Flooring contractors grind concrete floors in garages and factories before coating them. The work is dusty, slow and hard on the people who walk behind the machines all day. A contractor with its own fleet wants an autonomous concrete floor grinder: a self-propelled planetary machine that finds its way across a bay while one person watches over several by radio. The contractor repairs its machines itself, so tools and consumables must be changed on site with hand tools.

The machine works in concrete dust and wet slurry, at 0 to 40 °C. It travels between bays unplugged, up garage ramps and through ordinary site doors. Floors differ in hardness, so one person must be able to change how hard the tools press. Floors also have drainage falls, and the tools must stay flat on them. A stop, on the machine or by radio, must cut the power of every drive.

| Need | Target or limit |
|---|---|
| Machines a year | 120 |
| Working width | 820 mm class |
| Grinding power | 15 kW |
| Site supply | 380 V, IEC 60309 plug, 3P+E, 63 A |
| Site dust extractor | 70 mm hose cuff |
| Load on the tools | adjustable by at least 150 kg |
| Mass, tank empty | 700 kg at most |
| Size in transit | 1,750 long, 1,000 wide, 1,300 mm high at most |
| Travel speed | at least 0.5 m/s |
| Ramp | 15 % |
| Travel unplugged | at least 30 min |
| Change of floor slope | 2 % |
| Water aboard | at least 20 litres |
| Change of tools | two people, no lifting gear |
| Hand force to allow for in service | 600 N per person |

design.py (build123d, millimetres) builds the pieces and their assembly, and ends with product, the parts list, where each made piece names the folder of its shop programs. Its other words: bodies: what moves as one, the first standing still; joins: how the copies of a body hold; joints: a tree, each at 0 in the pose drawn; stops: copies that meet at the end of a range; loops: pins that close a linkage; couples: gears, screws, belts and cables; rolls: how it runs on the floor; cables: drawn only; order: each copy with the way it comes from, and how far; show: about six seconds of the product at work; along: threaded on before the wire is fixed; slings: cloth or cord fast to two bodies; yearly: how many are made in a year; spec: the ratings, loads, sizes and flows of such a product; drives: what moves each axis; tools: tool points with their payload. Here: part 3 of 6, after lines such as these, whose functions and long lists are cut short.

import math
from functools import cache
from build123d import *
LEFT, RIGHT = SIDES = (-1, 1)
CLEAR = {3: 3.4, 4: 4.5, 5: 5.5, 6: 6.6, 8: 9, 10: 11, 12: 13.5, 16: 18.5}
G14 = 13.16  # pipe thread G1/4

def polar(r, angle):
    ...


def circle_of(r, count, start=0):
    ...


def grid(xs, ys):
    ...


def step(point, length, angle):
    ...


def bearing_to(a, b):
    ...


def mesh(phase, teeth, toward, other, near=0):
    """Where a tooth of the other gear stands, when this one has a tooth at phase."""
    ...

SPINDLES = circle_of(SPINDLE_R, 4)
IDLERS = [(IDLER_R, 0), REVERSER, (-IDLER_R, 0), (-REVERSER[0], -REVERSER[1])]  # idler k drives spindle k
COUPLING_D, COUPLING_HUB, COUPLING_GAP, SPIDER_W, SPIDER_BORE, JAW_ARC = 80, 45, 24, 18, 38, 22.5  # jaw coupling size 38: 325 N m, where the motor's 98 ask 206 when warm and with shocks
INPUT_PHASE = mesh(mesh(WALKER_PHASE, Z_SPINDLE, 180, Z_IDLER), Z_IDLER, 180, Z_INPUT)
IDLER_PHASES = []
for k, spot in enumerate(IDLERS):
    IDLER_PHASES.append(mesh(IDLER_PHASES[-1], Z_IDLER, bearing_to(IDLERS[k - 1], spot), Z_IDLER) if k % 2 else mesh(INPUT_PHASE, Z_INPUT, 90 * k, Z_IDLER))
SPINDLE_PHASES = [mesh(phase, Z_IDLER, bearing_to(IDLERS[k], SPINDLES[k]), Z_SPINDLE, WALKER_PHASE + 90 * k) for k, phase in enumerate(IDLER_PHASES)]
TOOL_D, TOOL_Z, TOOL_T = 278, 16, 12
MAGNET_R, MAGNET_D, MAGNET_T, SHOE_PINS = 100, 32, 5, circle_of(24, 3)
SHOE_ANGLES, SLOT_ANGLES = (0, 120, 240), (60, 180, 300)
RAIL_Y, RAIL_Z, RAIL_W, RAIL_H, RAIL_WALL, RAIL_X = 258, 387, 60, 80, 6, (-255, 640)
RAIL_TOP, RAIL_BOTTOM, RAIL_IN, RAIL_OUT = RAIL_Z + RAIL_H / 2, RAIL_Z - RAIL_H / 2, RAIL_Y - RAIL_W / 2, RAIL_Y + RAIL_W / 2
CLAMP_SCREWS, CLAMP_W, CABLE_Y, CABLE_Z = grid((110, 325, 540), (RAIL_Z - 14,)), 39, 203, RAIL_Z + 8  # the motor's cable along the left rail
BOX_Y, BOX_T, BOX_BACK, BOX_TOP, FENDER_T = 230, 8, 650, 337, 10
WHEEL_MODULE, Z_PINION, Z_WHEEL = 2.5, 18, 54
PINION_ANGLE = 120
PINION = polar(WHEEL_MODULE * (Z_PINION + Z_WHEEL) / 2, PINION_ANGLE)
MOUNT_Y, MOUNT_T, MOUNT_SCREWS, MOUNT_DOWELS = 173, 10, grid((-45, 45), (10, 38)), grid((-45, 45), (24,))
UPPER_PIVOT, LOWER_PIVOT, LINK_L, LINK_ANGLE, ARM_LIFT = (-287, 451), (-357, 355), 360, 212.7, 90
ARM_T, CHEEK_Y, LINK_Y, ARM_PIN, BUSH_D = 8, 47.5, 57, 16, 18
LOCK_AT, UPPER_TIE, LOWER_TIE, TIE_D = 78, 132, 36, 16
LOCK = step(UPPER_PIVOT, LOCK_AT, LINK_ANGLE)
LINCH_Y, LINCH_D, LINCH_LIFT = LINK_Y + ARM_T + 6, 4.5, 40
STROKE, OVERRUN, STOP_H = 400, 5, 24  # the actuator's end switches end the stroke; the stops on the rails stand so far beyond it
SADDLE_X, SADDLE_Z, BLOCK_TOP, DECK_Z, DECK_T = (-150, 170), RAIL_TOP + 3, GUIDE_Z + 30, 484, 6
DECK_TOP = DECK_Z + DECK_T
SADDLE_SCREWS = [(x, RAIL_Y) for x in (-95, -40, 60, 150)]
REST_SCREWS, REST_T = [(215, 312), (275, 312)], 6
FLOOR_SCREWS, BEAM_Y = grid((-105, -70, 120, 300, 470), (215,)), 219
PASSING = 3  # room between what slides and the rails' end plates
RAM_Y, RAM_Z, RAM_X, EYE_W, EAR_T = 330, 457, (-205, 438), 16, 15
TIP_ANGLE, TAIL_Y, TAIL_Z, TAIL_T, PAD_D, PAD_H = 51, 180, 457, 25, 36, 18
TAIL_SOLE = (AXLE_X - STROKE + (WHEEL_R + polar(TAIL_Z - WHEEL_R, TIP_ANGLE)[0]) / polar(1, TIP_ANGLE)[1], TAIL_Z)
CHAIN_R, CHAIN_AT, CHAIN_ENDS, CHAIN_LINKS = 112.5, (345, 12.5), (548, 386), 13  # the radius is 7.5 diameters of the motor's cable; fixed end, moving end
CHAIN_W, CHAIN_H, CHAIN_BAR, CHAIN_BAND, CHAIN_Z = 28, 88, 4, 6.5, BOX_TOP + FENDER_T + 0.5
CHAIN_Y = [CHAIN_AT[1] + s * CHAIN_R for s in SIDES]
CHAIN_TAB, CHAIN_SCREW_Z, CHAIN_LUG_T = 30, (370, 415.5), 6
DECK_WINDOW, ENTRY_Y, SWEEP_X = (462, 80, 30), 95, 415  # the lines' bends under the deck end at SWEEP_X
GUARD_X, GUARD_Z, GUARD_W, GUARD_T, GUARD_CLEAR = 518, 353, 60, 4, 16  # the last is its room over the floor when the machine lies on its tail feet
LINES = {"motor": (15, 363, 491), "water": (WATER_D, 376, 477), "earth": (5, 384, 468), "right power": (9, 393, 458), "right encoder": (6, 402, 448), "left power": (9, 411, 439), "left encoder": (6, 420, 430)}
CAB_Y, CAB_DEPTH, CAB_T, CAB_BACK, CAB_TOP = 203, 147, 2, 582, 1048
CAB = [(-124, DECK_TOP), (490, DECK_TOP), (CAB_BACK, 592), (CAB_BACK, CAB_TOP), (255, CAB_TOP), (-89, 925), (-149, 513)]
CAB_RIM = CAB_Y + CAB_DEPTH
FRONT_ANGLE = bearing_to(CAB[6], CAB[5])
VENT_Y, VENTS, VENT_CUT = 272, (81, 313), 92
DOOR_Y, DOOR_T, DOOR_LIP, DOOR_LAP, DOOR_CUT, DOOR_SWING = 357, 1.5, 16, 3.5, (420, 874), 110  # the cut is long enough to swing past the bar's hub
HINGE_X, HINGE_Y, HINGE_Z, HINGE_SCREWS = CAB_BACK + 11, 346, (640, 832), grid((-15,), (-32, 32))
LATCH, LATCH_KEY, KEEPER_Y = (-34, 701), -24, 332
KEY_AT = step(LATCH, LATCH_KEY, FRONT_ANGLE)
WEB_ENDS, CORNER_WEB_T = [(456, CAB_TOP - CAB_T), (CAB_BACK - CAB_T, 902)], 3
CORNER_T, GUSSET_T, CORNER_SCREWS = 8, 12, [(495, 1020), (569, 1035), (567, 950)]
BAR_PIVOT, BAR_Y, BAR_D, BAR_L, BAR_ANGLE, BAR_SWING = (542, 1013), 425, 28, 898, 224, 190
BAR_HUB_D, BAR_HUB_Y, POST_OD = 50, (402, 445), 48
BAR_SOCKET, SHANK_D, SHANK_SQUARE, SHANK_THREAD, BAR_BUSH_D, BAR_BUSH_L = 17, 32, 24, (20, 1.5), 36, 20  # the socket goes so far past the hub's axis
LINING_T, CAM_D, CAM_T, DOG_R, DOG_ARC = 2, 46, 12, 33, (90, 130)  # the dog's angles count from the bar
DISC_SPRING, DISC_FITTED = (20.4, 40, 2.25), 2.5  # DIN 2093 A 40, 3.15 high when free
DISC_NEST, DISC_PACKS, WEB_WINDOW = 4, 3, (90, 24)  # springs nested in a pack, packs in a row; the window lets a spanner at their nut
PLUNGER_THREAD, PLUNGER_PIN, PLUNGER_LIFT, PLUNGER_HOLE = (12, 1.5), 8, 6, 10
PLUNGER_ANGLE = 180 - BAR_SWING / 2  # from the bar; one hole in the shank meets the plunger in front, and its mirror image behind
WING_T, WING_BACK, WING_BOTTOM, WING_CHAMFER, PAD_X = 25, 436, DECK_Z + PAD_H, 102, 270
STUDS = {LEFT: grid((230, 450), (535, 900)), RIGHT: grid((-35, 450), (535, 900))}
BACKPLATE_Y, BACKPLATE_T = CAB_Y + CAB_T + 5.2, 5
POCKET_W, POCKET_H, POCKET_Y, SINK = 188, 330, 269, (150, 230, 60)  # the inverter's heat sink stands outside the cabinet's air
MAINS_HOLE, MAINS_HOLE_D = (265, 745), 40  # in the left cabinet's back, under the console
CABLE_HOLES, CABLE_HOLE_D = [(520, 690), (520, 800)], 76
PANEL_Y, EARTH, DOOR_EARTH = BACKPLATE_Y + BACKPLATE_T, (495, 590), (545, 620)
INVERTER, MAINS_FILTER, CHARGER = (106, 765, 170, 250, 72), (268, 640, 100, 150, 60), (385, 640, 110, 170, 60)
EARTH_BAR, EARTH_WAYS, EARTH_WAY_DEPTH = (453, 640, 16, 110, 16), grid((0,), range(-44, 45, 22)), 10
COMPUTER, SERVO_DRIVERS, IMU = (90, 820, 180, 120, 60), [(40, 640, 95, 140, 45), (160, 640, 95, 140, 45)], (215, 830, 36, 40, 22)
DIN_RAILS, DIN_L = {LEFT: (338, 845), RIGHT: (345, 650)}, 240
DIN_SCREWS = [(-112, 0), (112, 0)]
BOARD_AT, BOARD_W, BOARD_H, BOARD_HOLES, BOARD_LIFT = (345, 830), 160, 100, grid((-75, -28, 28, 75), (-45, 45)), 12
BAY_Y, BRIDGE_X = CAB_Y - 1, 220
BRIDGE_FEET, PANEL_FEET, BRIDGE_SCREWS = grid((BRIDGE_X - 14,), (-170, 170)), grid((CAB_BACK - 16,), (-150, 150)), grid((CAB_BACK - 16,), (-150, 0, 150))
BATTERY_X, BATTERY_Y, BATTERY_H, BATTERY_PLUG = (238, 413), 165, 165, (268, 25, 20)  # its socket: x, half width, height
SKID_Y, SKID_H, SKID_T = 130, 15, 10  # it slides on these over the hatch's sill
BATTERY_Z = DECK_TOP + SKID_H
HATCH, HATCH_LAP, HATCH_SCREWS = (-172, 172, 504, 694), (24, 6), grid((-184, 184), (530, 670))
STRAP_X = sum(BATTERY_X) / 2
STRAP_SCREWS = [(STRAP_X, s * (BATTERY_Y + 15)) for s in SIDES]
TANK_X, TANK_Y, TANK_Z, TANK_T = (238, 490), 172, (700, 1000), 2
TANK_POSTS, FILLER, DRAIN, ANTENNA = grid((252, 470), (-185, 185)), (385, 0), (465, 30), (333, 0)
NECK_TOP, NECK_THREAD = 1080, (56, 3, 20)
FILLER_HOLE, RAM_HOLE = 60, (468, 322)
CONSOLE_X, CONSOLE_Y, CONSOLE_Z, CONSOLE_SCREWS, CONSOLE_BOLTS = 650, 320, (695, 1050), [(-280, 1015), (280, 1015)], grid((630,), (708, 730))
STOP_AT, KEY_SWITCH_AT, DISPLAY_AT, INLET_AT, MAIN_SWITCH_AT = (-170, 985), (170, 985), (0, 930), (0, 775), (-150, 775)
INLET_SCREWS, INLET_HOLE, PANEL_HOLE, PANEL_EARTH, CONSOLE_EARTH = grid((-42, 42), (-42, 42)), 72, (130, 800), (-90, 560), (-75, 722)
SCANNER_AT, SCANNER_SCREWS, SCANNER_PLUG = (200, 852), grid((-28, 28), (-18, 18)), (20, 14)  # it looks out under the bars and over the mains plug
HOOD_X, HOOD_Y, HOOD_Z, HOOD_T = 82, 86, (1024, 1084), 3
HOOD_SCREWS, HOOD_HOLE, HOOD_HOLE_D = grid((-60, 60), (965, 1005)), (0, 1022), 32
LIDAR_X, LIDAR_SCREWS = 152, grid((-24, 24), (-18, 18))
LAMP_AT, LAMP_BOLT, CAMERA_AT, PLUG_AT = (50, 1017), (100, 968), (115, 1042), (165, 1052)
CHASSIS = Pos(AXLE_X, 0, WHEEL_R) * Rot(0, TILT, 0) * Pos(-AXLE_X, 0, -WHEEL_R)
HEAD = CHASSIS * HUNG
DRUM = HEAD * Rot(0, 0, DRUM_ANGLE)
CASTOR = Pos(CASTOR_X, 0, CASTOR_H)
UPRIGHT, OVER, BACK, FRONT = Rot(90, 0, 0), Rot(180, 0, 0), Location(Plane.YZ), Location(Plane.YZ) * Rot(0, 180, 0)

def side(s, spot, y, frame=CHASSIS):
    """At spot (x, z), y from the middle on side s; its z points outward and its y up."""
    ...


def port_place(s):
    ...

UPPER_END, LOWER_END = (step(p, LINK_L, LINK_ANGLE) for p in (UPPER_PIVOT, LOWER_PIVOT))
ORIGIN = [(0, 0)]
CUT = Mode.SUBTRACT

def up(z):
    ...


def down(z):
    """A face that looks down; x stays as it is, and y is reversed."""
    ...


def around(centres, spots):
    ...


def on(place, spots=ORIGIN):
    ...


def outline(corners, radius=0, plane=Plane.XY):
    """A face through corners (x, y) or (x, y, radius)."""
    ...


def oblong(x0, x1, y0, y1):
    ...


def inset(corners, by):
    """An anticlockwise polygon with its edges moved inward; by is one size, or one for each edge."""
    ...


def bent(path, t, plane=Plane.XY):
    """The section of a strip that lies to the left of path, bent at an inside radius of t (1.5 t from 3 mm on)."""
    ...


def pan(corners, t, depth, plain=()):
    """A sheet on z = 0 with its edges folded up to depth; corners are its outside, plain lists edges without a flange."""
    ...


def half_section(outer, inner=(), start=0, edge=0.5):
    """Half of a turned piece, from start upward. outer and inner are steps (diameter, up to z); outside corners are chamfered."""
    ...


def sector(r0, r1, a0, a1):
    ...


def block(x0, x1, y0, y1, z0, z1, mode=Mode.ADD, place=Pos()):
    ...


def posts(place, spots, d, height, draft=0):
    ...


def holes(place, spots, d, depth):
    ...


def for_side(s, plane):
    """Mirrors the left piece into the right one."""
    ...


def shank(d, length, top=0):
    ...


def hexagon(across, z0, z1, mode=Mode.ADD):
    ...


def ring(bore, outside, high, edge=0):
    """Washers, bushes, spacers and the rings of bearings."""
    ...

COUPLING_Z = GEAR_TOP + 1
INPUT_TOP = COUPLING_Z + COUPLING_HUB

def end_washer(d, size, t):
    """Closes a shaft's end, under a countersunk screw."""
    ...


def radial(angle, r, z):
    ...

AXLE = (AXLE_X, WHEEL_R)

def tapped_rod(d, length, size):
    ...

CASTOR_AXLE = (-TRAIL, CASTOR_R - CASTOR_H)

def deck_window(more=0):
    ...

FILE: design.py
@cache
def make_line_guard():
    """Hangs from the deck behind the lines, and shields them from the floor when the machine is tipped"""
    sole, slope = step(TAIL_SOLE, GUARD_CLEAR, TIP_ANGLE + 90), math.tan(math.radians(TIP_ANGLE))
    toe, knee = (sole[0] + (GUARD_Z - sole[1]) / slope, GUARD_Z), (GUARD_X, sole[1] + (GUARD_X - sole[0]) * slope)
    with BuildPart() as part:
        extrude(bent([toe, knee, (GUARD_X, DECK_Z)], GUARD_T, Plane.XZ), GUARD_W / 2, both=True)
    return part.part


@cache
def eye_bolt():
    """DIN 580"""
    with BuildPart() as part:
        shank(12, 20.5)
        revolve(outline([(0, 0), (15, 0), (15, 3), (9, 10), (0, 10)], plane=Plane.XZ), Axis.Z)
        with Locations(up(27) * UPRIGHT):
            Torus(21, 5.5)
    return part.part


def chain_pin(k):
    """The links' joints, from the fixed end forward, round the bend and back to the moving end."""
    (x, y), bend = CHAIN_AT, math.pi * CHAIN_R
    run = k * (sum(CHAIN_ENDS) - 2 * x + bend) / CHAIN_LINKS - (CHAIN_ENDS[0] - x)
    if 0 < run < bend:
        return step(CHAIN_AT, CHAIN_R, 270 - 180 * run / bend)
    return (x - run, CHAIN_Y[0]) if run <= 0 else (x + run - bend, CHAIN_Y[1])


@cache
def drag_chain():
    """Two bands of overlapping links with bars between them, and a tab at each end; drawn with the body forward."""
    r, t = CHAIN_W / 2, CHAIN_BAND / 2
    with BuildPart() as part:
        for k in range(CHAIN_LINKS):
            a, b = chain_pin(k), chain_pin(k + 1)
            place, length, low = Pos(*a) * Rot(0, 0, bearing_to(a, b)), math.dist(a, b), t * (k % 2)
            extrude([place * up(z) * outline(oblong(-r, length + r, -r, r), r - 1) for z in (low, CHAIN_H - low - t)], t)
            extrude([place * up(low) * outline(oblong(length / 2 - 6, length / 2 + 6, y, y + CHAIN_BAR)) for y in (-r, r - CHAIN_BAR)], CHAIN_H - 2 * low)
        for s, x, y in zip(SIDES, CHAIN_ENDS, CHAIN_Y):
            tab = side(s, (x, -CHAIN_Z), s * y + r, Pos())
            block(*sorted((12 * s, -s * (CHAIN_TAB + 12))), CHAIN_Z, CHAIN_Z + CHAIN_H, -CHAIN_BAR, 0, place=tab)
            holes(tab, grid((-s * CHAIN_TAB,), CHAIN_SCREW_Z), CLEAR[5], CHAIN_BAR)
    return part.part


@cache
def make_chain_lug():
    """One stands on the fender and one hangs from the deck"""
    rises = sorted({h for z in CHAIN_SCREW_Z for h in (z - BOX_TOP - FENDER_T, DECK_Z - z)})
    with BuildPart() as part:
        extrude(outline([(-15, 0, 0), (15, 0, 0), (15, rises[-1] + 12), (-15, rises[-1] + 12)], 6), CHAIN_LUG_T)
        holes(up(CHAIN_LUG_T), grid((0,), rises), 5, CHAIN_LUG_T)
    return part.part


@cache
def make_ram_bracket():
    x = RAM_X[0]
    with BuildPart() as part:
        extrude(outline([(x + 26, 386), (x + 98, 386), (x + 98, RAIL_TOP), (x + 34, RAIL_TOP + 4), (x + 12, RAM_Z + 17, 14), (x - 18, RAM_Z + 17, 14), (x - 18, RAM_Z - 14), (x + 26, RAIL_TOP - 8)], 5), EAR_T)
        holes(up(EAR_T), [(x, RAM_Z)], 10, EAR_T)
    return part.part


@cache
def make_ram_lug():
    x = RAM_X[1]
    with BuildPart() as part:
        extrude(outline([(x - 24, DECK_Z, 0), (x - 18, RAM_Z - 18), (x + 24, RAM_Z - 18), (x + 52, DECK_Z, 0)], 10), EAR_T - PASSING)
        holes(down(0), [(x, -RAM_Z)], 10, EAR_T)
    return part.part


RAM_EAR_Y = RAIL_OUT + EAR_T


def make_ram_spacer():
    return ring(10.5, 26, RAM_Y - EYE_W / 2 - RAM_EAR_Y, 0.5)


RAM_L = RAM_X[1] - RAM_X[0]
RAM_FLOOR, RAM_NUT_D, RAM_NUT_L = RAM_L - 64, 30, 20  # the rod's nut runs from the floor of the case to a step in its bore


@cache
def actuator_case():
    """Along x from the rod's eye, drawn in."""
    with BuildPart() as part:
        revolve(Rot(0, 90, 0) * half_section([(38, RAM_L - 60)], [(24.3, RAM_FLOOR - RAM_NUT_L - STROKE), (RAM_NUT_D + 0.3, RAM_FLOOR), (0, RAM_L - 60)], start=16, edge=1), Axis.X)
        extrude(outline(oblong(-23, 23, -68, 21), 18, Plane.YZ.offset(RAM_L - 62)), 47)
        revolve(Pos(0, 0, -46) * Rot(0, 90, 0) * half_section([(20, RAM_L - 178), (42, RAM_L - 61)], start=RAM_L - 182, edge=1.5), Axis((0, 0, -46), (1, 0, 0)))
        extrude(outline([(RAM_L - 16, -11, 0), (RAM_L + 11, -11), (RAM_L + 11, 11), (RAM_L - 16, 11, 0)], 11, Plane.XZ), EYE_W / 2, both=True)
        holes(Pos(RAM_L, -EYE_W / 2, 0) * UPRIGHT, ORIGIN, 10.2, EYE_W)
    return part.part


@cache
def actuator_rod():
    with BuildPart() as part:
        posts(Pos(14, 0, 0) * BACK, ORIGIN, 24, RAM_FLOOR - 14)
        posts(Pos(RAM_FLOOR - RAM_NUT_L, 0, 0) * BACK, ORIGIN, RAM_NUT_D, RAM_NUT_L)
        extrude(outline([(-12, -11), (15, -7, 0), (15, 7, 0), (-12, 11)], 9, Plane.XZ), EYE_W / 2, both=True)
        holes(Pos(0, -EYE_W / 2, 0) * UPRIGHT, ORIGIN, 10.2, EYE_W)
    return part.part


# ---------------------------------------------------------------- cabinets; drawn in x and z, the left one with its depth along +z


def vent_place(along, s=LEFT):
    """On the cabinet's front, looking out."""
    return Pos(*step(CAB[6], along, FRONT_ANGLE), s * (CAB_Y - VENT_Y)) * Rot(0, 0, FRONT_ANGLE) * Location(Plane((0, 0, 0), x_dir=(0, 0, 1), z_dir=(0, 1, 0)))


HINGE_SPOTS = around([(HINGE_Y, z) for z in HINGE_Z], HINGE_SCREWS)
POCKET = oblong(-POCKET_W / 2, POCKET_W / 2, -POCKET_H / 2, POCKET_H / 2)


def cabinet(s):
    floor, back = Pos(0, DECK_TOP, -CAB_Y) * Rot(90, 0, 0), Pos(CAB_BACK, 0, -CAB_Y) * BACK
    with BuildPart() as part:
        pan(CAB, CAB_T, CAB_DEPTH)
        for along in VENTS:
            extrude(vent_place(along) * outline(oblong(-VENT_CUT / 2, VENT_CUT / 2, -VENT_CUT / 2, VENT_CUT / 2), 2), -CAB_T, mode=CUT)
        holes(floor, SADDLE_SCREWS, CLEAR[8], CAB_T)
        holes(floor, REST_SCREWS + FLOOR_SCREWS, CLEAR[6], CAB_T)
        holes(back, [(z, y) for y, z in HINGE_SPOTS], 6.4, CAB_T)
        holes(back, [CONSOLE_SCREWS[1][::-1]], 8.7, CAB_T)
        holes(up(CAB_T), STUDS[s], 6, CAB_T)
        holes(up(CAB_T), CABLE_HOLES, CABLE_HOLE_D, CAB_T)
        if s == LEFT:
            holes(floor, [RAM_HOLE], 12.5, CAB_T)
            holes(up(CAB_T), [EARTH], 6, CAB_T)
            holes(back, [MAINS_HOLE[::-1]], MAINS_HOLE_D, CAB_T)
            extrude(Pos(*INVERTER[:2]) * outline(inset(POCKET, CAB_T), 1), CAB_T, mode=CUT)
        for_side(s, Plane.XY)
    return part.part


@cache
def make_left_cabinet():
    return cabinet(LEFT)


@cache
def make_right_cabinet():
    return cabinet(RIGHT)


@cache
def make_cooling_pocket():
    """Welded into the left cabinet's inner wall, and open toward the motor"""
    with BuildPart() as part:
        pan(POCKET, CAB_T, POCKET_Y - CAB_Y - CAB_T)
        extrude(outline(oblong(-SINK[0] / 2 - 1, SINK[0] / 2 + 1, -SINK[1] / 2 - 1, SINK[1] / 2 + 1), 1), CAB_T, mode=CUT)
        holes(up(CAB_T), ears(INVERTER), 6.4, CAB_T)
    return part.part


LID_LINE = inset(CAB, -DOOR_LAP)
DOOR = [*LID_LINE[:3], (LID_LINE[3][0], DOOR_CUT[1]), (DOOR_CUT[0], LID_LINE[3][1]), *LID_LINE[4:]]
LATCH_CUT = (26, 100)


def door(s):
    """Its lip goes over the cabinet's rim; the corner is cut away for the bar's post."""
    with BuildPart() as part:
        pan(DOOR, DOOR_T, DOOR_LIP, plain=(3,))
        extrude(Pos(*LATCH) * Rot(0, 0, FRONT_ANGLE - 90) * outline(oblong(-LATCH_CUT[0] / 2, LATCH_CUT[0] / 2, -LATCH_CUT[1] / 2, LATCH_CUT[1] / 2), 2), DOOR_T, mode=CUT)
        if s == LEFT:
            holes(up(DOOR_T), [DOOR_EARTH], 6, DOOR_T)
        for_side(-s, Plane.XY)
    return part.part


@cache
def make_left_door():
    return door(LEFT)


@cache
def make_right_door():
    return door(RIGHT)


@cache
def door_seal():
    with BuildPart() as part:
        extrude(outline(inset(DOOR, [3.1, 3.1, 3.1, 1, 3.1, 3.1, 3.1, 3.1])), 8)
        extrude(outline(inset(DOOR, 13)), 8, mode=CUT)
    return part.part


def corner_triangle(x, z):
    """In the cabinet's upper rear corner, forward to x and down to z."""
    back, top = CAB_BACK - CAB_T, CAB_TOP - CAB_T
    return [(back - 6, z), (back, z), (back, top), (x, top), (x, top - 6)]


@cache
def make_corner_web():
    """Closes the corner to a box, which leads the bar's moment into the cabinet's inner wall"""
    length, a, b = math.dist(*WEB_ENDS), CAB_Y + CAB_T, CAB_RIM - CORNER_T - GUSSET_T
    nut_x = polar(math.dist(WEB_ENDS[0], BAR_PIVOT), bearing_to(WEB_ENDS[0], BAR_PIVOT) - bearing_to(*WEB_ENDS))[0]
    with BuildPart() as part:
        extrude(outline([(6, a), (length - 6, a), (length, a + 6), (length, b), (0, b), (0, a + 6)]), CORNER_WEB_T)
        extrude(outline(oblong(nut_x - WEB_WINDOW[0] / 2, nut_x + WEB_WINDOW[0] / 2, BAR_NUT_Y - WEB_WINDOW[1], BAR_NUT_Y), 8), CORNER_WEB_T, mode=CUT)
    return part.part


@cache
def make_corner_gusset():
    """The stop cam turns in its opening, whose end stops the bar behind, where it is a lever to tip the machine"""
    with BuildPart() as part:
        extrude(outline(corner_triangle(*DOOR_CUT)), GUSSET_T)
        holes(up(GUSSET_T), CORNER_SCREWS, 8, GUSSET_T)
        holes(up(GUSSET_T), [BAR_PIVOT], CAM_D + 1.2, GUSSET_T)
        extrude(Pos(*BAR_PIVOT) * sector(CAM_D / 4, DOG_R + 0.6, BAR_ANGLE + DOG_ARC[0] - BAR_SWING, BAR_ANGLE + DOG_ARC[1] + 3), GUSSET_T, dir=(0, 0, 1), mode=CUT)
    return part.part


@cache
def make_corner_plate():
    with BuildPart() as part:
        extrude(outline(inset(corner_triangle(DOOR_CUT[0] - 18, DOOR_CUT[1] - 22), 0.6), 1.5), CORNER_T)
        holes(up(CORNER_T), CORNER_SCREWS, CLEAR[8], CORNER_T)
        holes(up(CORNER_T), [BAR_PIVOT], CAM_D + 0.3, CORNER_T)
    return part.part


@cache
def make_keeper():
    """The latch's tongue turns behind it"""
    with BuildPart() as part:
        extrude(outline([(0, -15, 0), (62, -15), (62, 15), (0, 15, 0)], 5), 4)
    return part.part


@cache
def latch_body():
    w, h = LATCH_CUT[0] / 2 - 0.2, LATCH_CUT[1] / 2 - 0.2
    with BuildPart() as part:
        extrude(outline(oblong(-16, 16, -54, 54), 3), 3)
        extrude(outline(oblong(-w, w, -h, h), 2), -20)
        extrude(up(3) * outline(oblong(-11, 11, -42, 48), 10), -2, mode=CUT)
        extrude(up(1) * outline(oblong(-9.5, 9.5, -12, 42), 8), 2)
        holes(up(3), [(0, LATCH_KEY)], 15.2, 23)
    return part.part


@cache
def latch_tongue():
    behind = KEEPER_Y - DOOR_Y
    with BuildPart() as part:
        posts(up(behind - 4), ORIGIN, 15, 7 - behind)
        ramp = [(12, behind - 4), (12, behind - 3), (5, behind)]  # draws the door onto its seal
        extrude(outline(ramp + [(-y, z) for y, z in ramp[::-1]], plane=Plane.YZ.offset(-48)), 58)
        block(-1, 1, -4, 4, 0, 3, CUT)
    return part.part


@cache
def hinge_fixed():
    x = CAB_BACK - HINGE_X
    with BuildPart() as part:
        block(x, x + 3, -21.5, -8.5, -40, 40)
        extrude(up(-24) * outline([(x, -16), (-3, -16), (3.1, -8.5), (1.8, -5), (-2.7, -4.6), (-5.2, -8.5), (x, -8.5)]), 48)
        holes(up(12.2), ORIGIN, 10.8, 24.4)
        for z in (-24, 12.2):
            posts(up(z), ORIGIN, 10.6, 11.8)
            block(-2.5, 1.7, -6, 0, z, z + 11.8)
        posts(up(-24), ORIGIN, 5, 48)
        holes(Pos(x + 3, 0, 0) * BACK, HINGE_SCREWS, CLEAR[5], 3)
    return part.part


@cache
def hinge_moving():
    """Its lug meets the fixed leaf when the door is open."""
    x = CAB_BACK + DOOR_LAP - HINGE_X
    with BuildPart() as part:
        block(x, x + 2, -4, 7.5, -24, 24)
        block(x, 0, -2, 4, -12, 12)
        posts(up(-12), ORIGIN, 10, 24)
        extrude(up(-12) * sector(4, 8.5, DOOR_SWING - 70, DOOR_SWING - 40), 24, dir=(0, 0, 1))
        holes(up(12), ORIGIN, 5.1, 24)
    return part.part


def barbs(x):
    """Spring catches that hold a unit in a cut-out of the cabinets' sheet."""
    for s in SIDES:
        extrude(outline([(s * x, -CAB_T - 0.1), (s * (x + 0.7), -CAB_T - 0.1), (s * x, -CAB_T - 6)], plane=Plane.XZ), 10, both=True)


@cache
def vent(fan=False):
    """Snap-in louvred filter; the lower one has a fan behind its mat."""
    a = VENT_CUT / 2 - 0.2
    with BuildPart() as part:
        loft([outline(oblong(-w, w, -w, w), 3, Plane.XY.offset(z)) for w, z in ((57, 0), (55, 7))])
        extrude(outline(oblong(-a, a, -a, a), 2), -38 if fan else -16)
        extrude(outline(oblong(1.5 - a, a - 1.5, 1.5 - a, a - 1.5), 1), -35 if fan else -16, mode=CUT)
        extrude([outline([(y, 7), (y + 4.5, 7), (y + 8, 0), (y + 3.5, 0)], plane=Plane.YZ.offset(-38)) for y in range(-43, 36, 8)], 76, mode=CUT)
        barbs(a)
        if fan:
            extrude([up(-38) * sector(19, 42, k + 5, k + 85) for k in range(0, 360, 90)], 3, dir=(0, 0, 1), mode=CUT)
            posts(up(-35), ORIGIN, 36, 20)
            extrude([Rot(0, 0, 360 * k / 7) * Pos(0, 0, -24) * Rot(35, 0, 0) * outline(oblong(15, 41, -10, 10), 3) for k in range(7)], 1.2)
    return part.part


# ---------------------------------------------------------------- weight bars; along their axis z counts from the machine's middle

# Twelve disc springs, pressed 1.95 in all, draw hub and cam against the post through two bronze washers with 25 kN. At a friction of 0.15 that holds 155 N m, and greasy, at 0.10, still 103,
# where bar and wing ask 82 at most, and 0.1 of wear costs 5%. So a bar stays wherever it is let go; at both ends of its swing a plunger locks it.
POST_Y = (CAB_RIM - CORNER_T + 1, BAR_HUB_Y[0] - LINING_T)
CAM_Y = POST_Y[0] - LINING_T - CAM_T
PACK_H = DISC_FITTED + (DISC_NEST - 1) * DISC_SPRING[2]
BAR_NUT_Y, PLUNGER_Y = CAM_Y - DISC_PACKS * PACK_H, sum(POST_Y) / 2
SQUARE_Y, SHANK_END = (CAM_Y + 1, POST_Y[0] - 0.5), BAR_NUT_Y - 25.5


@cache
def make_bar_post():
    with BuildPart() as part:
        revolve(half_section([(CAM_D, CAB_RIM), (POST_OD, POST_Y[1])], [(BAR_BUSH_D, POST_Y[1])], start=POST_Y[0], edge=0.3), Axis.Z)
        holes(radial(0, POST_OD / 2, PLUNGER_Y), ORIGIN, PLUNGER_THREAD[0], POST_OD / 2)
    return part.part


def square(across, r=0):
    return outline(oblong(-across / 2, across / 2, -across / 2, across / 2), r)


@cache
def make_bar_hub():
    """Head and shank in one."""
    with BuildPart() as part:
        revolve(half_section([(SHANK_THREAD[0], SQUARE_Y[0]), (SHANK_D - 0.05, BAR_HUB_Y[0]), (BAR_HUB_D, BAR_HUB_Y[1])], start=SHANK_END, edge=0.8), Axis.Z)
        extrude(up(SQUARE_Y[0]) * Face(Wire.make_circle(SHANK_D), [square(SHANK_SQUARE).outer_wire()]), SQUARE_Y[1] - SQUARE_Y[0], dir=(0, 0, 1), mode=CUT)
        holes(radial(0, BAR_HUB_D / 2, BAR_Y), ORIGIN, BAR_D + 0.05, BAR_HUB_D / 2 + BAR_SOCKET)
        holes(up(BAR_HUB_Y[1]), ORIGIN, CLEAR[6], BAR_HUB_Y[1] - BAR_Y)
        for s in SIDES:
            holes(radial(s * PLUNGER_ANGLE, SHANK_D / 2, PLUNGER_Y), ORIGIN, PLUNGER_HOLE, PLUNGER_LIFT + 0.5)
    return part.part


@cache
def make_stop_cam():
    """Slides on the hub's square"""
    with BuildPart() as part:
        posts(up(0), ORIGIN, CAM_D, CAM_T)
        extrude(sector(CAM_D / 2 - 2, DOG_R, *DOG_ARC), CAM_T, dir=(0, 0, 1))
        extrude(square(SHANK_SQUARE + 0.3, 2), CAM_T, mode=CUT)
    return part.part


@cache
def disc_spring():
    """As fitted; its outer edge is on z = 0."""
    bore, outside, t = DISC_SPRING
    with BuildPart() as part:
        revolve(outline([(outside / 2, 0), (outside / 2, t), (bore / 2, DISC_FITTED), (bore / 2, DISC_FITTED - t)], plane=Plane.XZ), Axis.Z)
    return part.part


def spring_stack():
    """From the cam to the nut; every second pack is turned over."""
    faces = [up(CAM_Y - (k + 1) * PACK_H) if k % 2 else down(CAM_Y - k * PACK_H) for k in range(DISC_PACKS)]
    return [face * up(n * DISC_SPRING[2]) for k, face in enumerate(faces) for n in range(DISC_NEST)[::-1 if k % 2 else 1]]


PLUNGER_NOSE = (SHANK_D - POST_OD) / 2 + 0.5


@cache
def plunger_body():
    """z = 0 is the post's outside; the spring inside is left out"""
    with BuildPart() as part:
        revolve(half_section([(PLUNGER_THREAD[0], 0), (13, 16)], start=PLUNGER_NOSE), Axis.Z)
        hexagon(14, 0, 6)
        holes(up(16), ORIGIN, PLUNGER_PIN + 0.1, 16 - PLUNGER_NOSE)
        holes(up(6 + PLUNGER_LIFT), ORIGIN, 10.2, 3 + PLUNGER_LIFT)
    return part.part


@cache
def plunger_pin():
    """Sprung in. Its hole has play, so that the stop and not the pin carries the bar when the machine is tipped back."""
    with BuildPart() as part:
        revolve(half_section([(PLUNGER_PIN, 3), (10, 6), (PLUNGER_PIN, 16), (13, 22), (18, 28)], start=PLUNGER_NOSE - PLUNGER_LIFT), Axis.Z)
    return part.part


@cache
def make_bar():
    """The screw in the hub's end goes into it on its neutral axis."""
    with BuildPart() as part:
        posts(up(0), ORIGIN, BAR_D, BAR_L + BAR_SOCKET)
        holes(Pos(0, BAR_D / 2, BAR_SOCKET) * Rot(-90, 0, 0), ORIGIN, 6, 18)
    return part.part


@cache
def make_wing():
    """The weight; its long edge is stitch welded under the bar, from 300 out, where the bar's moment has fallen by a third."""
    edge = step(BAR_PIVOT, BAR_D / 2, BAR_ANGLE + 90)
    slope = math.tan(math.radians(BAR_ANGLE))
    with BuildPart() as part:
        extrude(outline([(edge[0] + (WING_BOTTOM - edge[1]) / slope, WING_BOTTOM), (WING_BACK - WING_CHAMFER, WING_BOTTOM, 8), (WING_BACK, WING_BOTTOM + WING_CHAMFER, 8), (WING_BACK, edge[1] + (WING_BACK - edge[0]) * slope)], 3), WING_T)
        holes(Pos(PAD_X, WING_BOTTOM, WING_T / 2) * UPRIGHT, ORIGIN, 8, 18)
    return part.part


@cache
def rubber_pad():
    with BuildPart() as part:
        revolve(half_section([(PAD_D, PAD_H)], edge=1.5), Axis.Z)
        shank(8, 12)
    return part.part


@cache
def make_wing_rest():
    with BuildPart() as part:
        extrude(outline([(198, RAIL_OUT + PASSING), (292, RAIL_OUT + PASSING), (292, BAR_Y + 22), (PAD_X - 24, BAR_Y + 22, 14), (198, 350, 60)], 6), REST_T)
        holes(up(REST_T), REST_SCREWS, 6, REST_T)
    return part.part


# ---------------------------------------------------------------- electrics


def ears(unit):
    _, _, w, h, _ = unit
    return grid((-w / 2 + 12, w / 2 - 12) if w > 150 else (0,), (-h / 2 - 8, h / 2 + 8))


def backplate(s, units):
    studs = STUDS[s]
    with BuildPart() as part:
        extrude(outline(oblong(studs[0][0] - 15, studs[-1][0] + 15, studs[0][1] - 15, studs[-1][1] + 15), 6), BACKPLATE_T)
        holes(up(BACKPLATE_T), studs, 7, BACKPLATE_T)
        holes(up(BACKPLATE_T), [p for unit in units for p in around([unit[:2]], ears(unit))] + around([DIN_RAILS[s]], DIN_SCREWS), 5, BACKPLATE_T)
        if s == RIGHT:
            holes(up(BACKPLATE_T), around([BOARD_AT], BOARD_HOLES), 4.2, BACKPLATE_T)
    return part.part


POWER_UNITS, CONTROL_UNITS = [MAINS_FILTER, CHARGER, EARTH_BAR], [COMPUTER, *SERVO_DRIVERS, IMU]


@cache
def make_power_plate():
    return backplate(LEFT, POWER_UNITS)


@cache
def make_control_plate():
    return backplate(RIGHT, CONTROL_UNITS)


@cache
def cased_unit(unit, fins=0, fed_above=False):
    """A case on a foot plate, with cooling slots and a row of sockets in its lower edge; the mains or the bus may come in by a second row above."""
    _, _, w, h, depth = unit
    with BuildPart() as part:
        extrude(outline(oblong(-w / 2, w / 2, -h / 2 - 15, h / 2 + 15), 3), 2)
        extrude(outline(oblong(-w / 2, w / 2, -h / 2, h / 2), 3), depth)
        for k in range(fins):
            x = (w - 24) * (k / (fins - 1) - 0.5)
            block(x - 2.5, x + 2.5, -h / 2 + 30, h / 2 - 30 * fed_above, depth - 8, depth, CUT)
        for x, y in grid(range(int(-w / 2 + 8), int(w / 2 - 18), 22), (-h / 2, h / 2 - 10)[:1 + fed_above]):
            block(x, x + 16, y, y + 10, depth - 16, depth - 5, CUT)
        holes(up(2), ears(unit), CLEAR[5], 2)
    return part.part


@cache
def earth_bar():
    """One way for each conductor; its bare foot bonds the plated backplate."""
    _, _, w, h, depth = EARTH_BAR
    with BuildPart() as part:
        extrude(outline(oblong(-w / 2, w / 2, -h / 2 - 15, h / 2 + 15), 3), 2)
        extrude(outline(oblong(-w / 2, w / 2, -h / 2, h / 2), 1), depth)
        holes(up(depth), EARTH_WAYS, 7, EARTH_WAY_DEPTH)
        holes(up(2), ears(EARTH_BAR), CLEAR[5], 2)
    return part.part


SINK_TOP = SINK[1] / 2 - 25  # the fans stand on it


@cache
def inverter():
    """Its foot plate closes the pocket's opening, and the heat sink stands through it."""
    w, h, depth = SINK
    with BuildPart() as part:
        add(cased_unit(INVERTER))
        block(-w / 2, w / 2, -h / 2, SINK_TOP, -8, 0)
        extrude([outline(oblong(x, x + 2, -h / 2, SINK_TOP)) for x in (k * (w - 2) / 14 - w / 2 for k in range(15))], -depth - CAB_T)
    return part.part


@cache
def din_rail():
    """EN 60715, 35 x 7.5"""
    with BuildPart() as part:
        half = [(13.5, 0), (13.5, 6.5), (17.5, 6.5), (17.5, 7.5), (12.5, 7.5), (12.5, 1)]
        extrude(outline(half + [(-y, z) for y, z in half[::-1]], plane=Plane.YZ), DIN_L / 2, both=True)
        holes(up(1), DIN_SCREWS, CLEAR[5], 1)
    return part.part


@cache
def din_unit(w, depth):
    """Switchgear that clips over the rail's lips, with a screw terminal for each pole above and below."""
    half = [(17.5, 7.5), (17.5, 6.5), (16.8, 6.5), (17.5, 4), (43, 4), (43, depth - 22), (23, depth - 22), (23, depth)]
    with BuildPart() as part:
        extrude(outline(half + [(-y, z) for y, z in half[::-1]], plane=Plane.YZ), w / 2, both=True)
        poles = max(round(w / 18), 1)
        holes(up(depth - 22), grid([w * ((k + 0.5) / poles - 0.5) for k in range(poles)], (-33, 33)), 7, 5)
        block(-w / 2 + 4, w / 2 - 4, -5, 5, depth, depth + 5)
    return part.part


# middle along the rail, width, depth
BREAKER, CHARGER_BREAKER, CONTACTORS = (32, 72, 74), (90, 36, 74), [(-35, 55, 92), (-92, 55, 92)]
FUSE, DRIVE_CONTACTOR, CONVERTER, SAFETY_RELAY, RECEIVER = (-88, 27, 72), (-50, 45, 88), (0, 45, 110), (42, 27, 110), (80, 36, 64)


@cache
def make_io_board():
    with BuildPart() as part:
        extrude(outline(oblong(-BOARD_W / 2, BOARD_W / 2, -BOARD_H / 2, BOARD_H / 2)), 1.6)
        holes(up(1.6), BOARD_HOLES, 3.2, 1.6)
    return part.part

# ---------------------------------------------------------------- middle bay


@cache
def battery():
    """With the keyed plug in its socket, just behind the hatch."""
    x, half, high = BATTERY_PLUG
    with BuildPart() as part:
        extrude(outline(oblong(*BATTERY_X, -BATTERY_Y, BATTERY_Y), 8), BATTERY_H)
        fillet(part.edges().group_by(Axis.Z)[-1], 4)
        extrude(up(BATTERY_H) * outline(oblong(x - 22, x + 22, -half, half), 3), high)
    return part.part


@cache
def make_battery_strap():
    """A hoop that stays on the deck; the battery slides out under it"""
    y, high, t = BATTERY_Y + 0.5, SKID_H + BATTERY_H + 0.5, 2
    with BuildPart() as part:
        extrude(bent([(-y - 25, 0), (-y, 0), (-y, high), (y, high), (y, 0), (y + 25, 0)], t, Plane.YZ.offset(STRAP_X)), 25, both=True)
        holes(up(t), STRAP_SCREWS, CLEAR[6], t)
    return part.part


@cache
def make_battery_stop():
    """A skid on edge, with the stop at its rear end"""
    a, b = BRIDGE_X + 6, BATTERY_X[1]
    with BuildPart() as part:
        extrude(outline([(a, DECK_TOP), (b + 20, DECK_TOP), (b + 12, BATTERY_Z + 30, 4), (b, BATTERY_Z + 30, 4), (b, BATTERY_Z), (a, BATTERY_Z, 6)]), SKID_T)
    return part.part


@cache
def hatch_pad():
    """Presses the battery against its stops"""
    with BuildPart() as part:
        extrude(outline(oblong(-SKID_Y, SKID_Y, BATTERY_Z + 20, BATTERY_Z + 50), 3), BATTERY_X[0] - BRIDGE_X + 2)
    return part.part


BAY_CORNER_Z = CAB[2][1] + 12


@cache
def make_bay_corner():
    """Closes the bay beside the cabinet's slanted corner"""
    back, foot = CAB_BACK - CAB_T, DECK_TOP + CAB_T
    with BuildPart() as part:
        extrude(outline([(CAB[1][0] - 10, DECK_TOP), (CAB_BACK - 29, DECK_TOP), (CAB_BACK - 29, foot), (back - 3, foot), (back, foot + 3), (back, BAY_CORNER_Z)]), CAB_T)
    return part.part


@cache
def bay_seal():
    """Along the edges of bridge and rear panel; the cabinet's wall squeezes it"""
    a, b, top = BRIDGE_X + CAB_T, CAB_BACK - CAB_T, CAB_TOP - CAB_T
    outer = [(a, DECK_TOP + 5, 0), (a, top, 2), (CAB_BACK - 28, top, 0), (CAB_BACK - 28, top - CAB_T, 0), (b, top - CAB_T, 2), (b, BAY_CORNER_Z, 0)]
    with BuildPart() as part:
        extrude(outline([*outer, (b - 10, BAY_CORNER_Z), (b - 10, top - 10), (a + 10, top - 10), (a + 10, DECK_TOP + 5)]), 8)
    return part.part


@cache
def make_tank_post():
    return tapped_rod(20, TANK_Z[0] - DECK_TOP, 8)


@cache
def make_tank_back():
    """Floor, back and top"""
    (a, b), high = TANK_X, TANK_Z[1] - TANK_Z[0]
    with BuildPart() as part:
        extrude(bent([(a, 0), (b, 0), (b, high), (a, high)], TANK_T, Plane.XZ), TANK_Y, both=True)
        extrude(outline(oblong(a, b - 6, -TANK_Y - 26, TANK_Y + 26), 5), TANK_T)
        holes(up(TANK_T), TANK_POSTS, CLEAR[8], TANK_T)
        holes(up(TANK_T), [DRAIN], 18.3, TANK_T)
        holes(up(high), [FILLER], 52.3, TANK_T)
    return part.part


@cache
def make_tank_front():
    """Front and sides"""
    a, b, high = TANK_X[0], TANK_X[1] - TANK_T, TANK_Z[1] - TANK_Z[0] - TANK_T
    with BuildPart() as part:
        extrude(bent([(b, TANK_Y), (a, TANK_Y), (a, -TANK_Y), (b, -TANK_Y)], TANK_T), high)
        extrude(outline([(a, TANK_T, 0), (b, TANK_T), (b, high), (a, high, 0)], TANK_T, Plane.XZ), TANK_Y, both=True, mode=Mode.INTERSECT)
    return part.part


@cache
def make_filler_neck():
    d, _, length = NECK_THREAD
    top = NECK_TOP - TANK_Z[1]
    with BuildPart() as part:
        revolve(half_section([(52, 0), (d, top - length - 6), (51.5, top - length), (d, top)], [(45, top)], start=-3), Axis.Z)
    return part.part


@cache
def filler_cap():
    d = NECK_THREAD[0]
    with BuildPart() as part:
        revolve(half_section([(68, 10)], [(d, 0), (0, 10)], start=-29, edge=2.5), Axis.Z)
        holes(up(10), circle_of(35, 16), 5, 30)
    return part.part


@cache
def make_drain_boss():
    with BuildPart() as part:
        revolve(half_section([(28, 0), (18, TANK_T)], start=-14), Axis.Z)
        holes(up(TANK_T), ORIGIN, G14, 14 + TANK_T)
    return part.part


@cache
def water_valve():
    with BuildPart() as part:
        shank(G14, 10)
        hexagon(22, 0, 34)
        posts(up(34), ORIGIN, 12, 14)
        posts(Pos(0, 0, 18) * BACK, ORIGIN, 26, 22)
        holes(up(48), ORIGIN, 5, 58)
    return part.part


@cache
def make_bridge():
    """Front and top of the middle bay."""
    with BuildPart() as part:
        extrude(bent([(CAB_BACK, CAB_TOP), (BRIDGE_X, CAB_TOP), (BRIDGE_X, DECK_TOP + CAB_T), (BRIDGE_X - 26, DECK_TOP + CAB_T)], CAB_T, Plane.XZ), BAY_Y, both=True)
        holes(up(DECK_TOP + CAB_T), BRIDGE_FEET, CLEAR[6], CAB_T)
        holes(up(CAB_TOP), BRIDGE_SCREWS, CLEAR[6], CAB_T)
        holes(up(CAB_TOP), [FILLER], FILLER_HOLE, CAB_T)
        holes(up(CAB_TOP), [ANTENNA], 12.5, CAB_T)
        holes(Pos(BRIDGE_X, 0, 0) * FRONT, HOOD_SCREWS, 8.7, CAB_T)
        holes(Pos(BRIDGE_X, 0, 0) * FRONT, [HOOD_HOLE], HOOD_HOLE_D, CAB_T)
        holes(Pos(BRIDGE_X, 0, 0) * FRONT, HATCH_SCREWS, 6.4, CAB_T)
        extrude(outline(oblong(*HATCH), 6, Plane.YZ.offset(BRIDGE_X)), CAB_T, mode=CUT)
    return part.part


@cache
def make_battery_hatch():
    """The battery comes out here when the body is slid back"""
    (y0, y1, z0, z1), (dy, dz) = HATCH, HATCH_LAP
    with BuildPart() as part:
        extrude(outline(oblong(y0 - dy, y1 + dy, z0 - dz, z1 + dz), 6), CAB_T)
        holes(up(CAB_T), HATCH_SCREWS, CLEAR[5], CAB_T)
    return part.part


@cache
def make_rear_panel():
    top, face = CAB_TOP - CAB_T, Pos(CAB_BACK, 0, 0) * BACK
    with BuildPart() as part:
        extrude(bent([(CAB_BACK - 28, DECK_TOP), (CAB_BACK, DECK_TOP), (CAB_BACK, top), (CAB_BACK - 28, top)], CAB_T, Plane.XZ), BAY_Y, both=True)
        holes(up(DECK_TOP + CAB_T), PANEL_FEET, CLEAR[6], CAB_T)
        holes(up(top), BRIDGE_SCREWS, 8.7, CAB_T)
        holes(face, [PANEL_HOLE], CABLE_HOLE_D, CAB_T)
        holes(face, [PANEL_EARTH], 6, CAB_T)
    return part.part


def flanged_case():
    """A sealed flange and a closed back, whose terminals are out of reach."""
    extrude(outline(oblong(-52, 52, -52, 52), 8), 6)
    posts(down(0), ORIGIN, INLET_HOLE - 4, 50)
    holes(up(6), INLET_SCREWS, CLEAR[5], 6)


@cache
def mains_inlet():
    """IEC 60309, three poles and earth."""
    with BuildPart() as part:
        flanged_case()
        revolve(half_section([(82, 80), (94, 96)], [(0, 30), (70, 96)], start=4, edge=1), Axis.Z)
        posts(up(30), circle_of(18, 4, 45), 8, 50)
    return part.part


@cache
def main_switch():
    with BuildPart() as part:
        flanged_case()
        posts(up(6), ORIGIN, 66, 12)
        extrude(up(18) * outline(oblong(-7, 7, -32, 32), 5), 18)
        holes(Pos(7, 22, 28) * BACK, ORIGIN, 8, 14)
    return part.part


DISPLAY_CUT = (192, 138)


@cache
def make_console():
    """Drawn in y and z, its rim along +z."""
    with BuildPart() as part:
        pan(oblong(-CONSOLE_Y, CONSOLE_Y, *CONSOLE_Z), CAB_T, CONSOLE_X - CAB_BACK - 1)
        holes(up(CAB_T), [STOP_AT, KEY_SWITCH_AT], 22.3, CAB_T)
        holes(up(CAB_T), CONSOLE_SCREWS, CLEAR[6], CAB_T)
        extrude(Pos(*DISPLAY_AT) * outline(oblong(-DISPLAY_CUT[0] / 2, DISPLAY_CUT[0] / 2, -DISPLAY_CUT[1] / 2, DISPLAY_CUT[1] / 2), 1), CAB_T, mode=CUT)
        for spots, d in (([INLET_AT, MAIN_SWITCH_AT], INLET_HOLE), (around([INLET_AT, MAIN_SWITCH_AT], INLET_SCREWS), 6.4), ([CONSOLE_EARTH], 6),
                         ([SCANNER_AT], SCANNER_PLUG[0] + 1), (around([SCANNER_AT], SCANNER_SCREWS), CLEAR[5])):
            holes(up(CAB_T), [(-y, z) for y, z in spots], d, CAB_T)
        for s, (x, z) in grid(SIDES, CONSOLE_BOLTS):
            holes(Pos(s * CONSOLE_Y, z, CONSOLE_X - x) * Rot(0, 90 * s, 0), ORIGIN, 8.7, CAB_T)
    return part.part


def make_console_spacer():
    return ring(CLEAR[6], 14, CONSOLE_X - CAB_BACK - CAB_T, 0.5)


@cache
def make_console_lug():
    with BuildPart() as part:
        extrude(outline([(CAB_BACK, 682, 0), (CONSOLE_X + 16, 682), (CONSOLE_X + 16, 704), (CONSOLE_X - 6, 742), (CAB_BACK, 742, 0)], 6), 4)
        holes(up(4), CONSOLE_BOLTS, CLEAR[6], 4)
    return part.part


@cache
def panel_switch(head, high):
    """22 mm operator, without its ring nut."""
    with BuildPart() as part:
        revolve(half_section([(19, -16), (22, 0), (29, 8), (head - 14, high - 10), (head, high)], start=-44, edge=1.2), Axis.Z)
    return part.part


@cache
def display():
    w, h = DISPLAY_CUT[0] / 2 - 0.2, DISPLAY_CUT[1] / 2 - 0.2
    with BuildPart() as part:
        extrude(outline(oblong(-w - 6, w + 6, -h - 6, h + 6), 4), 5)
        extrude(outline(oblong(-w, w, -h, h), 2), -32)
        block(-77, 77, -45, 45, 4, 5, CUT)
        barbs(w)
    return part.part


@cache
def safety_scanner():
    """It sweeps a level plane through the window in its head; its plug goes through the console's wall."""
    d, length = SCANNER_PLUG
    with BuildPart() as part:
        extrude(outline(oblong(-40, 40, -28, 28), 6), 80)
        posts(Pos(0, 0, 40) * Rot(-90, 0, 0), ORIGIN, 70, 60)
        posts(Pos(0, 56, 40) * Rot(-90, 0, 0), ORIGIN, 78, 11)
        posts(down(0), ORIGIN, d, length)
        holes(down(0), SCANNER_SCREWS, 5, 11)
    return part.part


@cache
def antenna():
    with BuildPart() as part:
        revolve(outline([(0, -12), (6, -12), (6, 0), (17, 0), (13, 44, 3), (0, 44)], plane=Plane.XZ), Axis.Z)
    return part.part


# ---------------------------------------------------------------- sensors and lamp

HOOD_BACK = BRIDGE_X - HOOD_T
CAMERA_SCREWS = [(-10, 0), (10, 0)]


@cache
def make_hood():
    """Drawn upside down from its top face."""
    with BuildPart() as part:
        pan(oblong(HOOD_X, HOOD_BACK, -HOOD_Y, HOOD_Y), HOOD_T, HOOD_Z[1] - HOOD_Z[0], plain=(1,))
        extrude(outline(oblong(-43, 43, 22, 100), 12, Plane.YZ.offset(HOOD_X)), HOOD_T, mode=CUT)
        holes(Pos(HOOD_X + HOOD_T, 0, 0) * BACK, [(HOOD_T + 14 - HOOD_Y, HOOD_Z[1] - CAMERA_AT[1])], 18, HOOD_T)
        holes(up(HOOD_T), around([(LIDAR_X, 0)], LIDAR_SCREWS), CLEAR[3], HOOD_T)
        holes(up(HOOD_T), [(HOOD_BACK - 13, 0)], 14, HOOD_T)
        holes(Pos(CAMERA_AT[0], -HOOD_Y, HOOD_Z[1] - CAMERA_AT[1]) * UPRIGHT, CAMERA_SCREWS, CLEAR[3], HOOD_T)
        holes(Pos(PLUG_AT[0], HOOD_Y - HOOD_T, HOOD_Z[1] - PLUG_AT[1]) * UPRIGHT, ORIGIN, 12.5, HOOD_T)
    return part.part


@cache
def make_hood_back():
    with BuildPart() as part:
        extrude(outline(oblong(-HOOD_Y - 18, HOOD_Y + 18, 950, HOOD_Z[1]), 4), HOOD_T)
        holes(up(HOOD_T), HOOD_SCREWS, CLEAR[6], HOOD_T)
        holes(up(HOOD_T), [HOOD_HOLE], HOOD_HOLE_D, HOOD_T)
    return part.part


@cache
def make_lamp_arm():
    x, z = LAMP_BOLT
    with BuildPart() as part:
        extrude(outline([(x - 13, z - 13), (HOOD_BACK, z - 13, 0), (HOOD_BACK, z + 20, 0), (x + 30, z + 20, 20), (x + 10, z + 12, 10), (x - 13, z + 12)], 11), 8)
        holes(up(8), [LAMP_BOLT], 8, 8)
    return part.part


@cache
def lamp_body():
    """It shines toward -x; the foot lies on the -y side of its arm."""
    x, z = LAMP_BOLT[0] - LAMP_AT[0], LAMP_BOLT[1] - LAMP_AT[1]
    with BuildPart() as part:
        revolve(outline([(4, 0), (4, 33), (0, 33), (0, 39, 2), (30, 39, 25), (54, 22, 8), (54, 0)]), Axis.X)
        extrude(outline([(x - 24, -20, 0), (x - 12, z - 11), (x + 11, z - 11), (x + 4, -15, 0)], 9, Plane.XZ), 6)
        holes(Pos(x, -6, z) * UPRIGHT, ORIGIN, CLEAR[8], 6)
    return part.part


@cache
def lamp_lens():
    with BuildPart() as part:
        revolve(outline([(4, 0), (4, 33), (-2, 33), (-2, 28), (1, 26), (-1, 14), (-5, 9, 6), (-5, 0)]), Axis.X)
    return part.part


@cache
def lidar_body():
    with BuildPart() as part:
        extrude(outline(oblong(-32.5, 32.5, -32.5, 32.5), 6), 26)
        for s, k in grid(SIDES, range(-3, 4)):
            block(7 * k - 1.7, 7 * k + 1.7, s * 30.5 - 2, s * 30.5 + 2, 3, 26, CUT)
        revolve(outline([(0, 26), (28, 26), (24, 36), (0, 36)], plane=Plane.XZ), Axis.Z)
        posts(Pos(32.5, 0, 14) * BACK, ORIGIN, 13, 6)
        holes(down(0), LIDAR_SCREWS, 3, 7)
    return part.part


@cache
def lidar_dome():
    with BuildPart() as part:
        revolve(outline([(0, 36), (21, 36), (21, 60, 20), (0, 60)], plane=Plane.XZ), Axis.Z)
    return part.part


@cache
def camera():
    with BuildPart() as part:
        block(-15, 15, -14, 14, 0, 28)
        posts(Pos(-15, 0, 14) * FRONT, ORIGIN, 22, 12)
        holes(down(0), CAMERA_SCREWS, 3, 7)
    return part.part


@cache
def service_plug():
    with BuildPart() as part:
        shank(12, 16)
        hexagon(19, 0, 6)
        posts(up(6), ORIGIN, 15, 16)
        posts(up(15) * Rot(0, 0, -25) * BACK, ORIGIN, 13, 34)
    return part.part


@cache
def gland(d):
    bore, across, high = {12: (6.5, 15, 22), 25: (16, 29, 28)}[d]
    with BuildPart() as part:
        revolve(half_section([(d, 5.5), (across + 1.7, high)], [(bore, high)], start=-8, edge=1), Axis.Z)
        hexagon(across, 0, 3.5)
        holes(up(high), ORIGIN, bore, high + 8)
    return part.part


@cache
def cable_clamp():
    """A slit block round the cable, which runs along x; the screw is on the z axis."""
    rise, out = CABLE_Z - CLAMP_SCREWS[0][1], RAIL_IN - CABLE_Y
    with BuildPart() as part:
        extrude(outline(oblong(-15, 15, -9, rise + 13), 4), CLAMP_W)
        holes(Pos(15, rise, out) * BACK, ORIGIN, 15, 30)
        block(-15, 15, rise, rise + 13, out - 0.5, out + 0.5, CUT)
        holes(up(CLAMP_W), ORIGIN, CLEAR[6], CLAMP_W)
    return part.part


@cache
def deck_entry():
    """Closes the deck's window, and grips each line where it leaves for the chain"""
    with BuildPart() as part:
        extrude(deck_window(), DECK_T)
        extrude([up(z) * deck_window(3) for z in (-2, DECK_T)], 2)
        for d, _, x in LINES.values():
            holes(up(DECK_T + 2), [(x, ENTRY_Y)], d, DECK_T + 4)
    return part.part


@cache
def unit_fan():
    """60 x 25, on the inverter's heat sink."""
    with BuildPart() as part:
        extrude(outline(oblong(-30, 30, -30, 30), 4), 25)
        holes(up(25), ORIGIN, 57, 22)
        extrude([sector(14, 28, k + 6, k + 84) for k in range(0, 360, 90)], 3, dir=(0, 0, 1), mode=CUT)
        posts(up(3), ORIGIN, 26, 20)
        extrude([Rot(0, 0, 360 * k / 7) * Pos(0, 0, 13) * Rot(35, 0, 0) * outline(oblong(10, 27, -7, 7), 2) for k in range(7)], 1)
    return part.part


@cache
def stud():
    with BuildPart() as part:
        revolve(outline([(0, 0), (3, 0), (3, 19.4), (2.4, 20), (0, 20)], plane=Plane.XZ), Axis.Z)
    return part.part


@cache
def screw_plug():
    with BuildPart() as part:
        shank(16, 12)
        posts(up(0), ORIGIN, 21, 3)
        hexagon(8, -5, 3, CUT)
    return part.part


@cache
def magnet():
    return end_washer(MAGNET_D, 5, MAGNET_T)


# ---------------------------------------------------------------- places

ROTOR = DRUM * Rot(0, 0, INPUT_PHASE)
SPINDLE_AT = [DRUM * Pos(*spot) * Rot(0, 0, phase) for spot, phase in zip(SPINDLES, SPINDLE_PHASES)]
IDLER_AT = [DRUM * Pos(*spot) * Rot(0, 0, phase) for spot, phase in zip(IDLERS, IDLER_PHASES)]
SHOE_AT = [p * Rot(0, 0, a) * Pos(MAGNET_R, 0, TOOL_Z) for p in SPINDLE_AT for a in SHOE_ANGLES]
SEATS = on(DRUM, SPINDLES + ORIGIN)
PORT_PLACES = [HEAD * port_place(s) for s in SIDES]
RAIL_AT = [CHASSIS * Pos(0, s * RAIL_Y, 0) for s in SIDES]
PIVOT_AT = [side(s, (0, RAIL_Z), RAIL_IN) for s in SIDES]
AXLE_AT = [side(s, AXLE, 0) for s in SIDES]
MOUNT_AT = [p * Pos(*PINION, MOUNT_Y) for p in AXLE_AT]
PINION_AT = [p * Rot(0, 0, mesh(0, Z_WHEEL, PINION_ANGLE, Z_PINION)) for p in MOUNT_AT]
ARM_PINS = [UPPER_PIVOT, LOWER_PIVOT, UPPER_END, LOWER_END]
TIES = [step(UPPER_PIVOT, UPPER_TIE, LINK_ANGLE), step(LOWER_PIVOT, LOWER_TIE, LINK_ANGLE)]
CASTOR_WHEEL = CASTOR * Pos(CASTOR_AXLE[0], 0, CASTOR_AXLE[1]) * UPRIGHT
RAM = CHASSIS * Pos(RAM_X[0], -RAM_Y, RAM_Z)
HINGE_AT = [CHASSIS * Pos(HINGE_X, s * HINGE_Y, z) * (OVER if s == LEFT else Pos()) for s in SIDES for z in HINGE_Z]
LATCH_AT = [side(s, LATCH, DOOR_Y) * Rot(0, 0, s * (90 - FRONT_ANGLE)) for s in SIDES]
KEEPER_AT = step(step(CAB[6], math.dist(CAB[6], KEY_AT) * math.cos(math.radians(bearing_to(CAB[6], KEY_AT) - FRONT_ANGLE)), FRONT_ANGLE), CAB_T, FRONT_ANGLE - 90)
BAR_AT = [side(s, BAR_PIVOT, 0) * Rot(0, 0, 90 + s * (90 - BAR_ANGLE)) for s in SIDES]
POST_AT = [p * Rot(0, 0, -s * PLUNGER_ANGLE) for s, p in zip(SIDES, BAR_AT)]
PLUNGER_AT = [p * radial(0, POST_OD / 2, PLUNGER_Y) for p in POST_AT]
COUPLING_AT = [ROTOR * up(COUPLING_Z), ROTOR * down(INPUT_TOP + COUPLING_GAP + COUPLING_HUB)]
LINCH = CHASSIS * Pos(LOCK[0], LINCH_Y, LOCK[1] + ARM_PIN / 2)
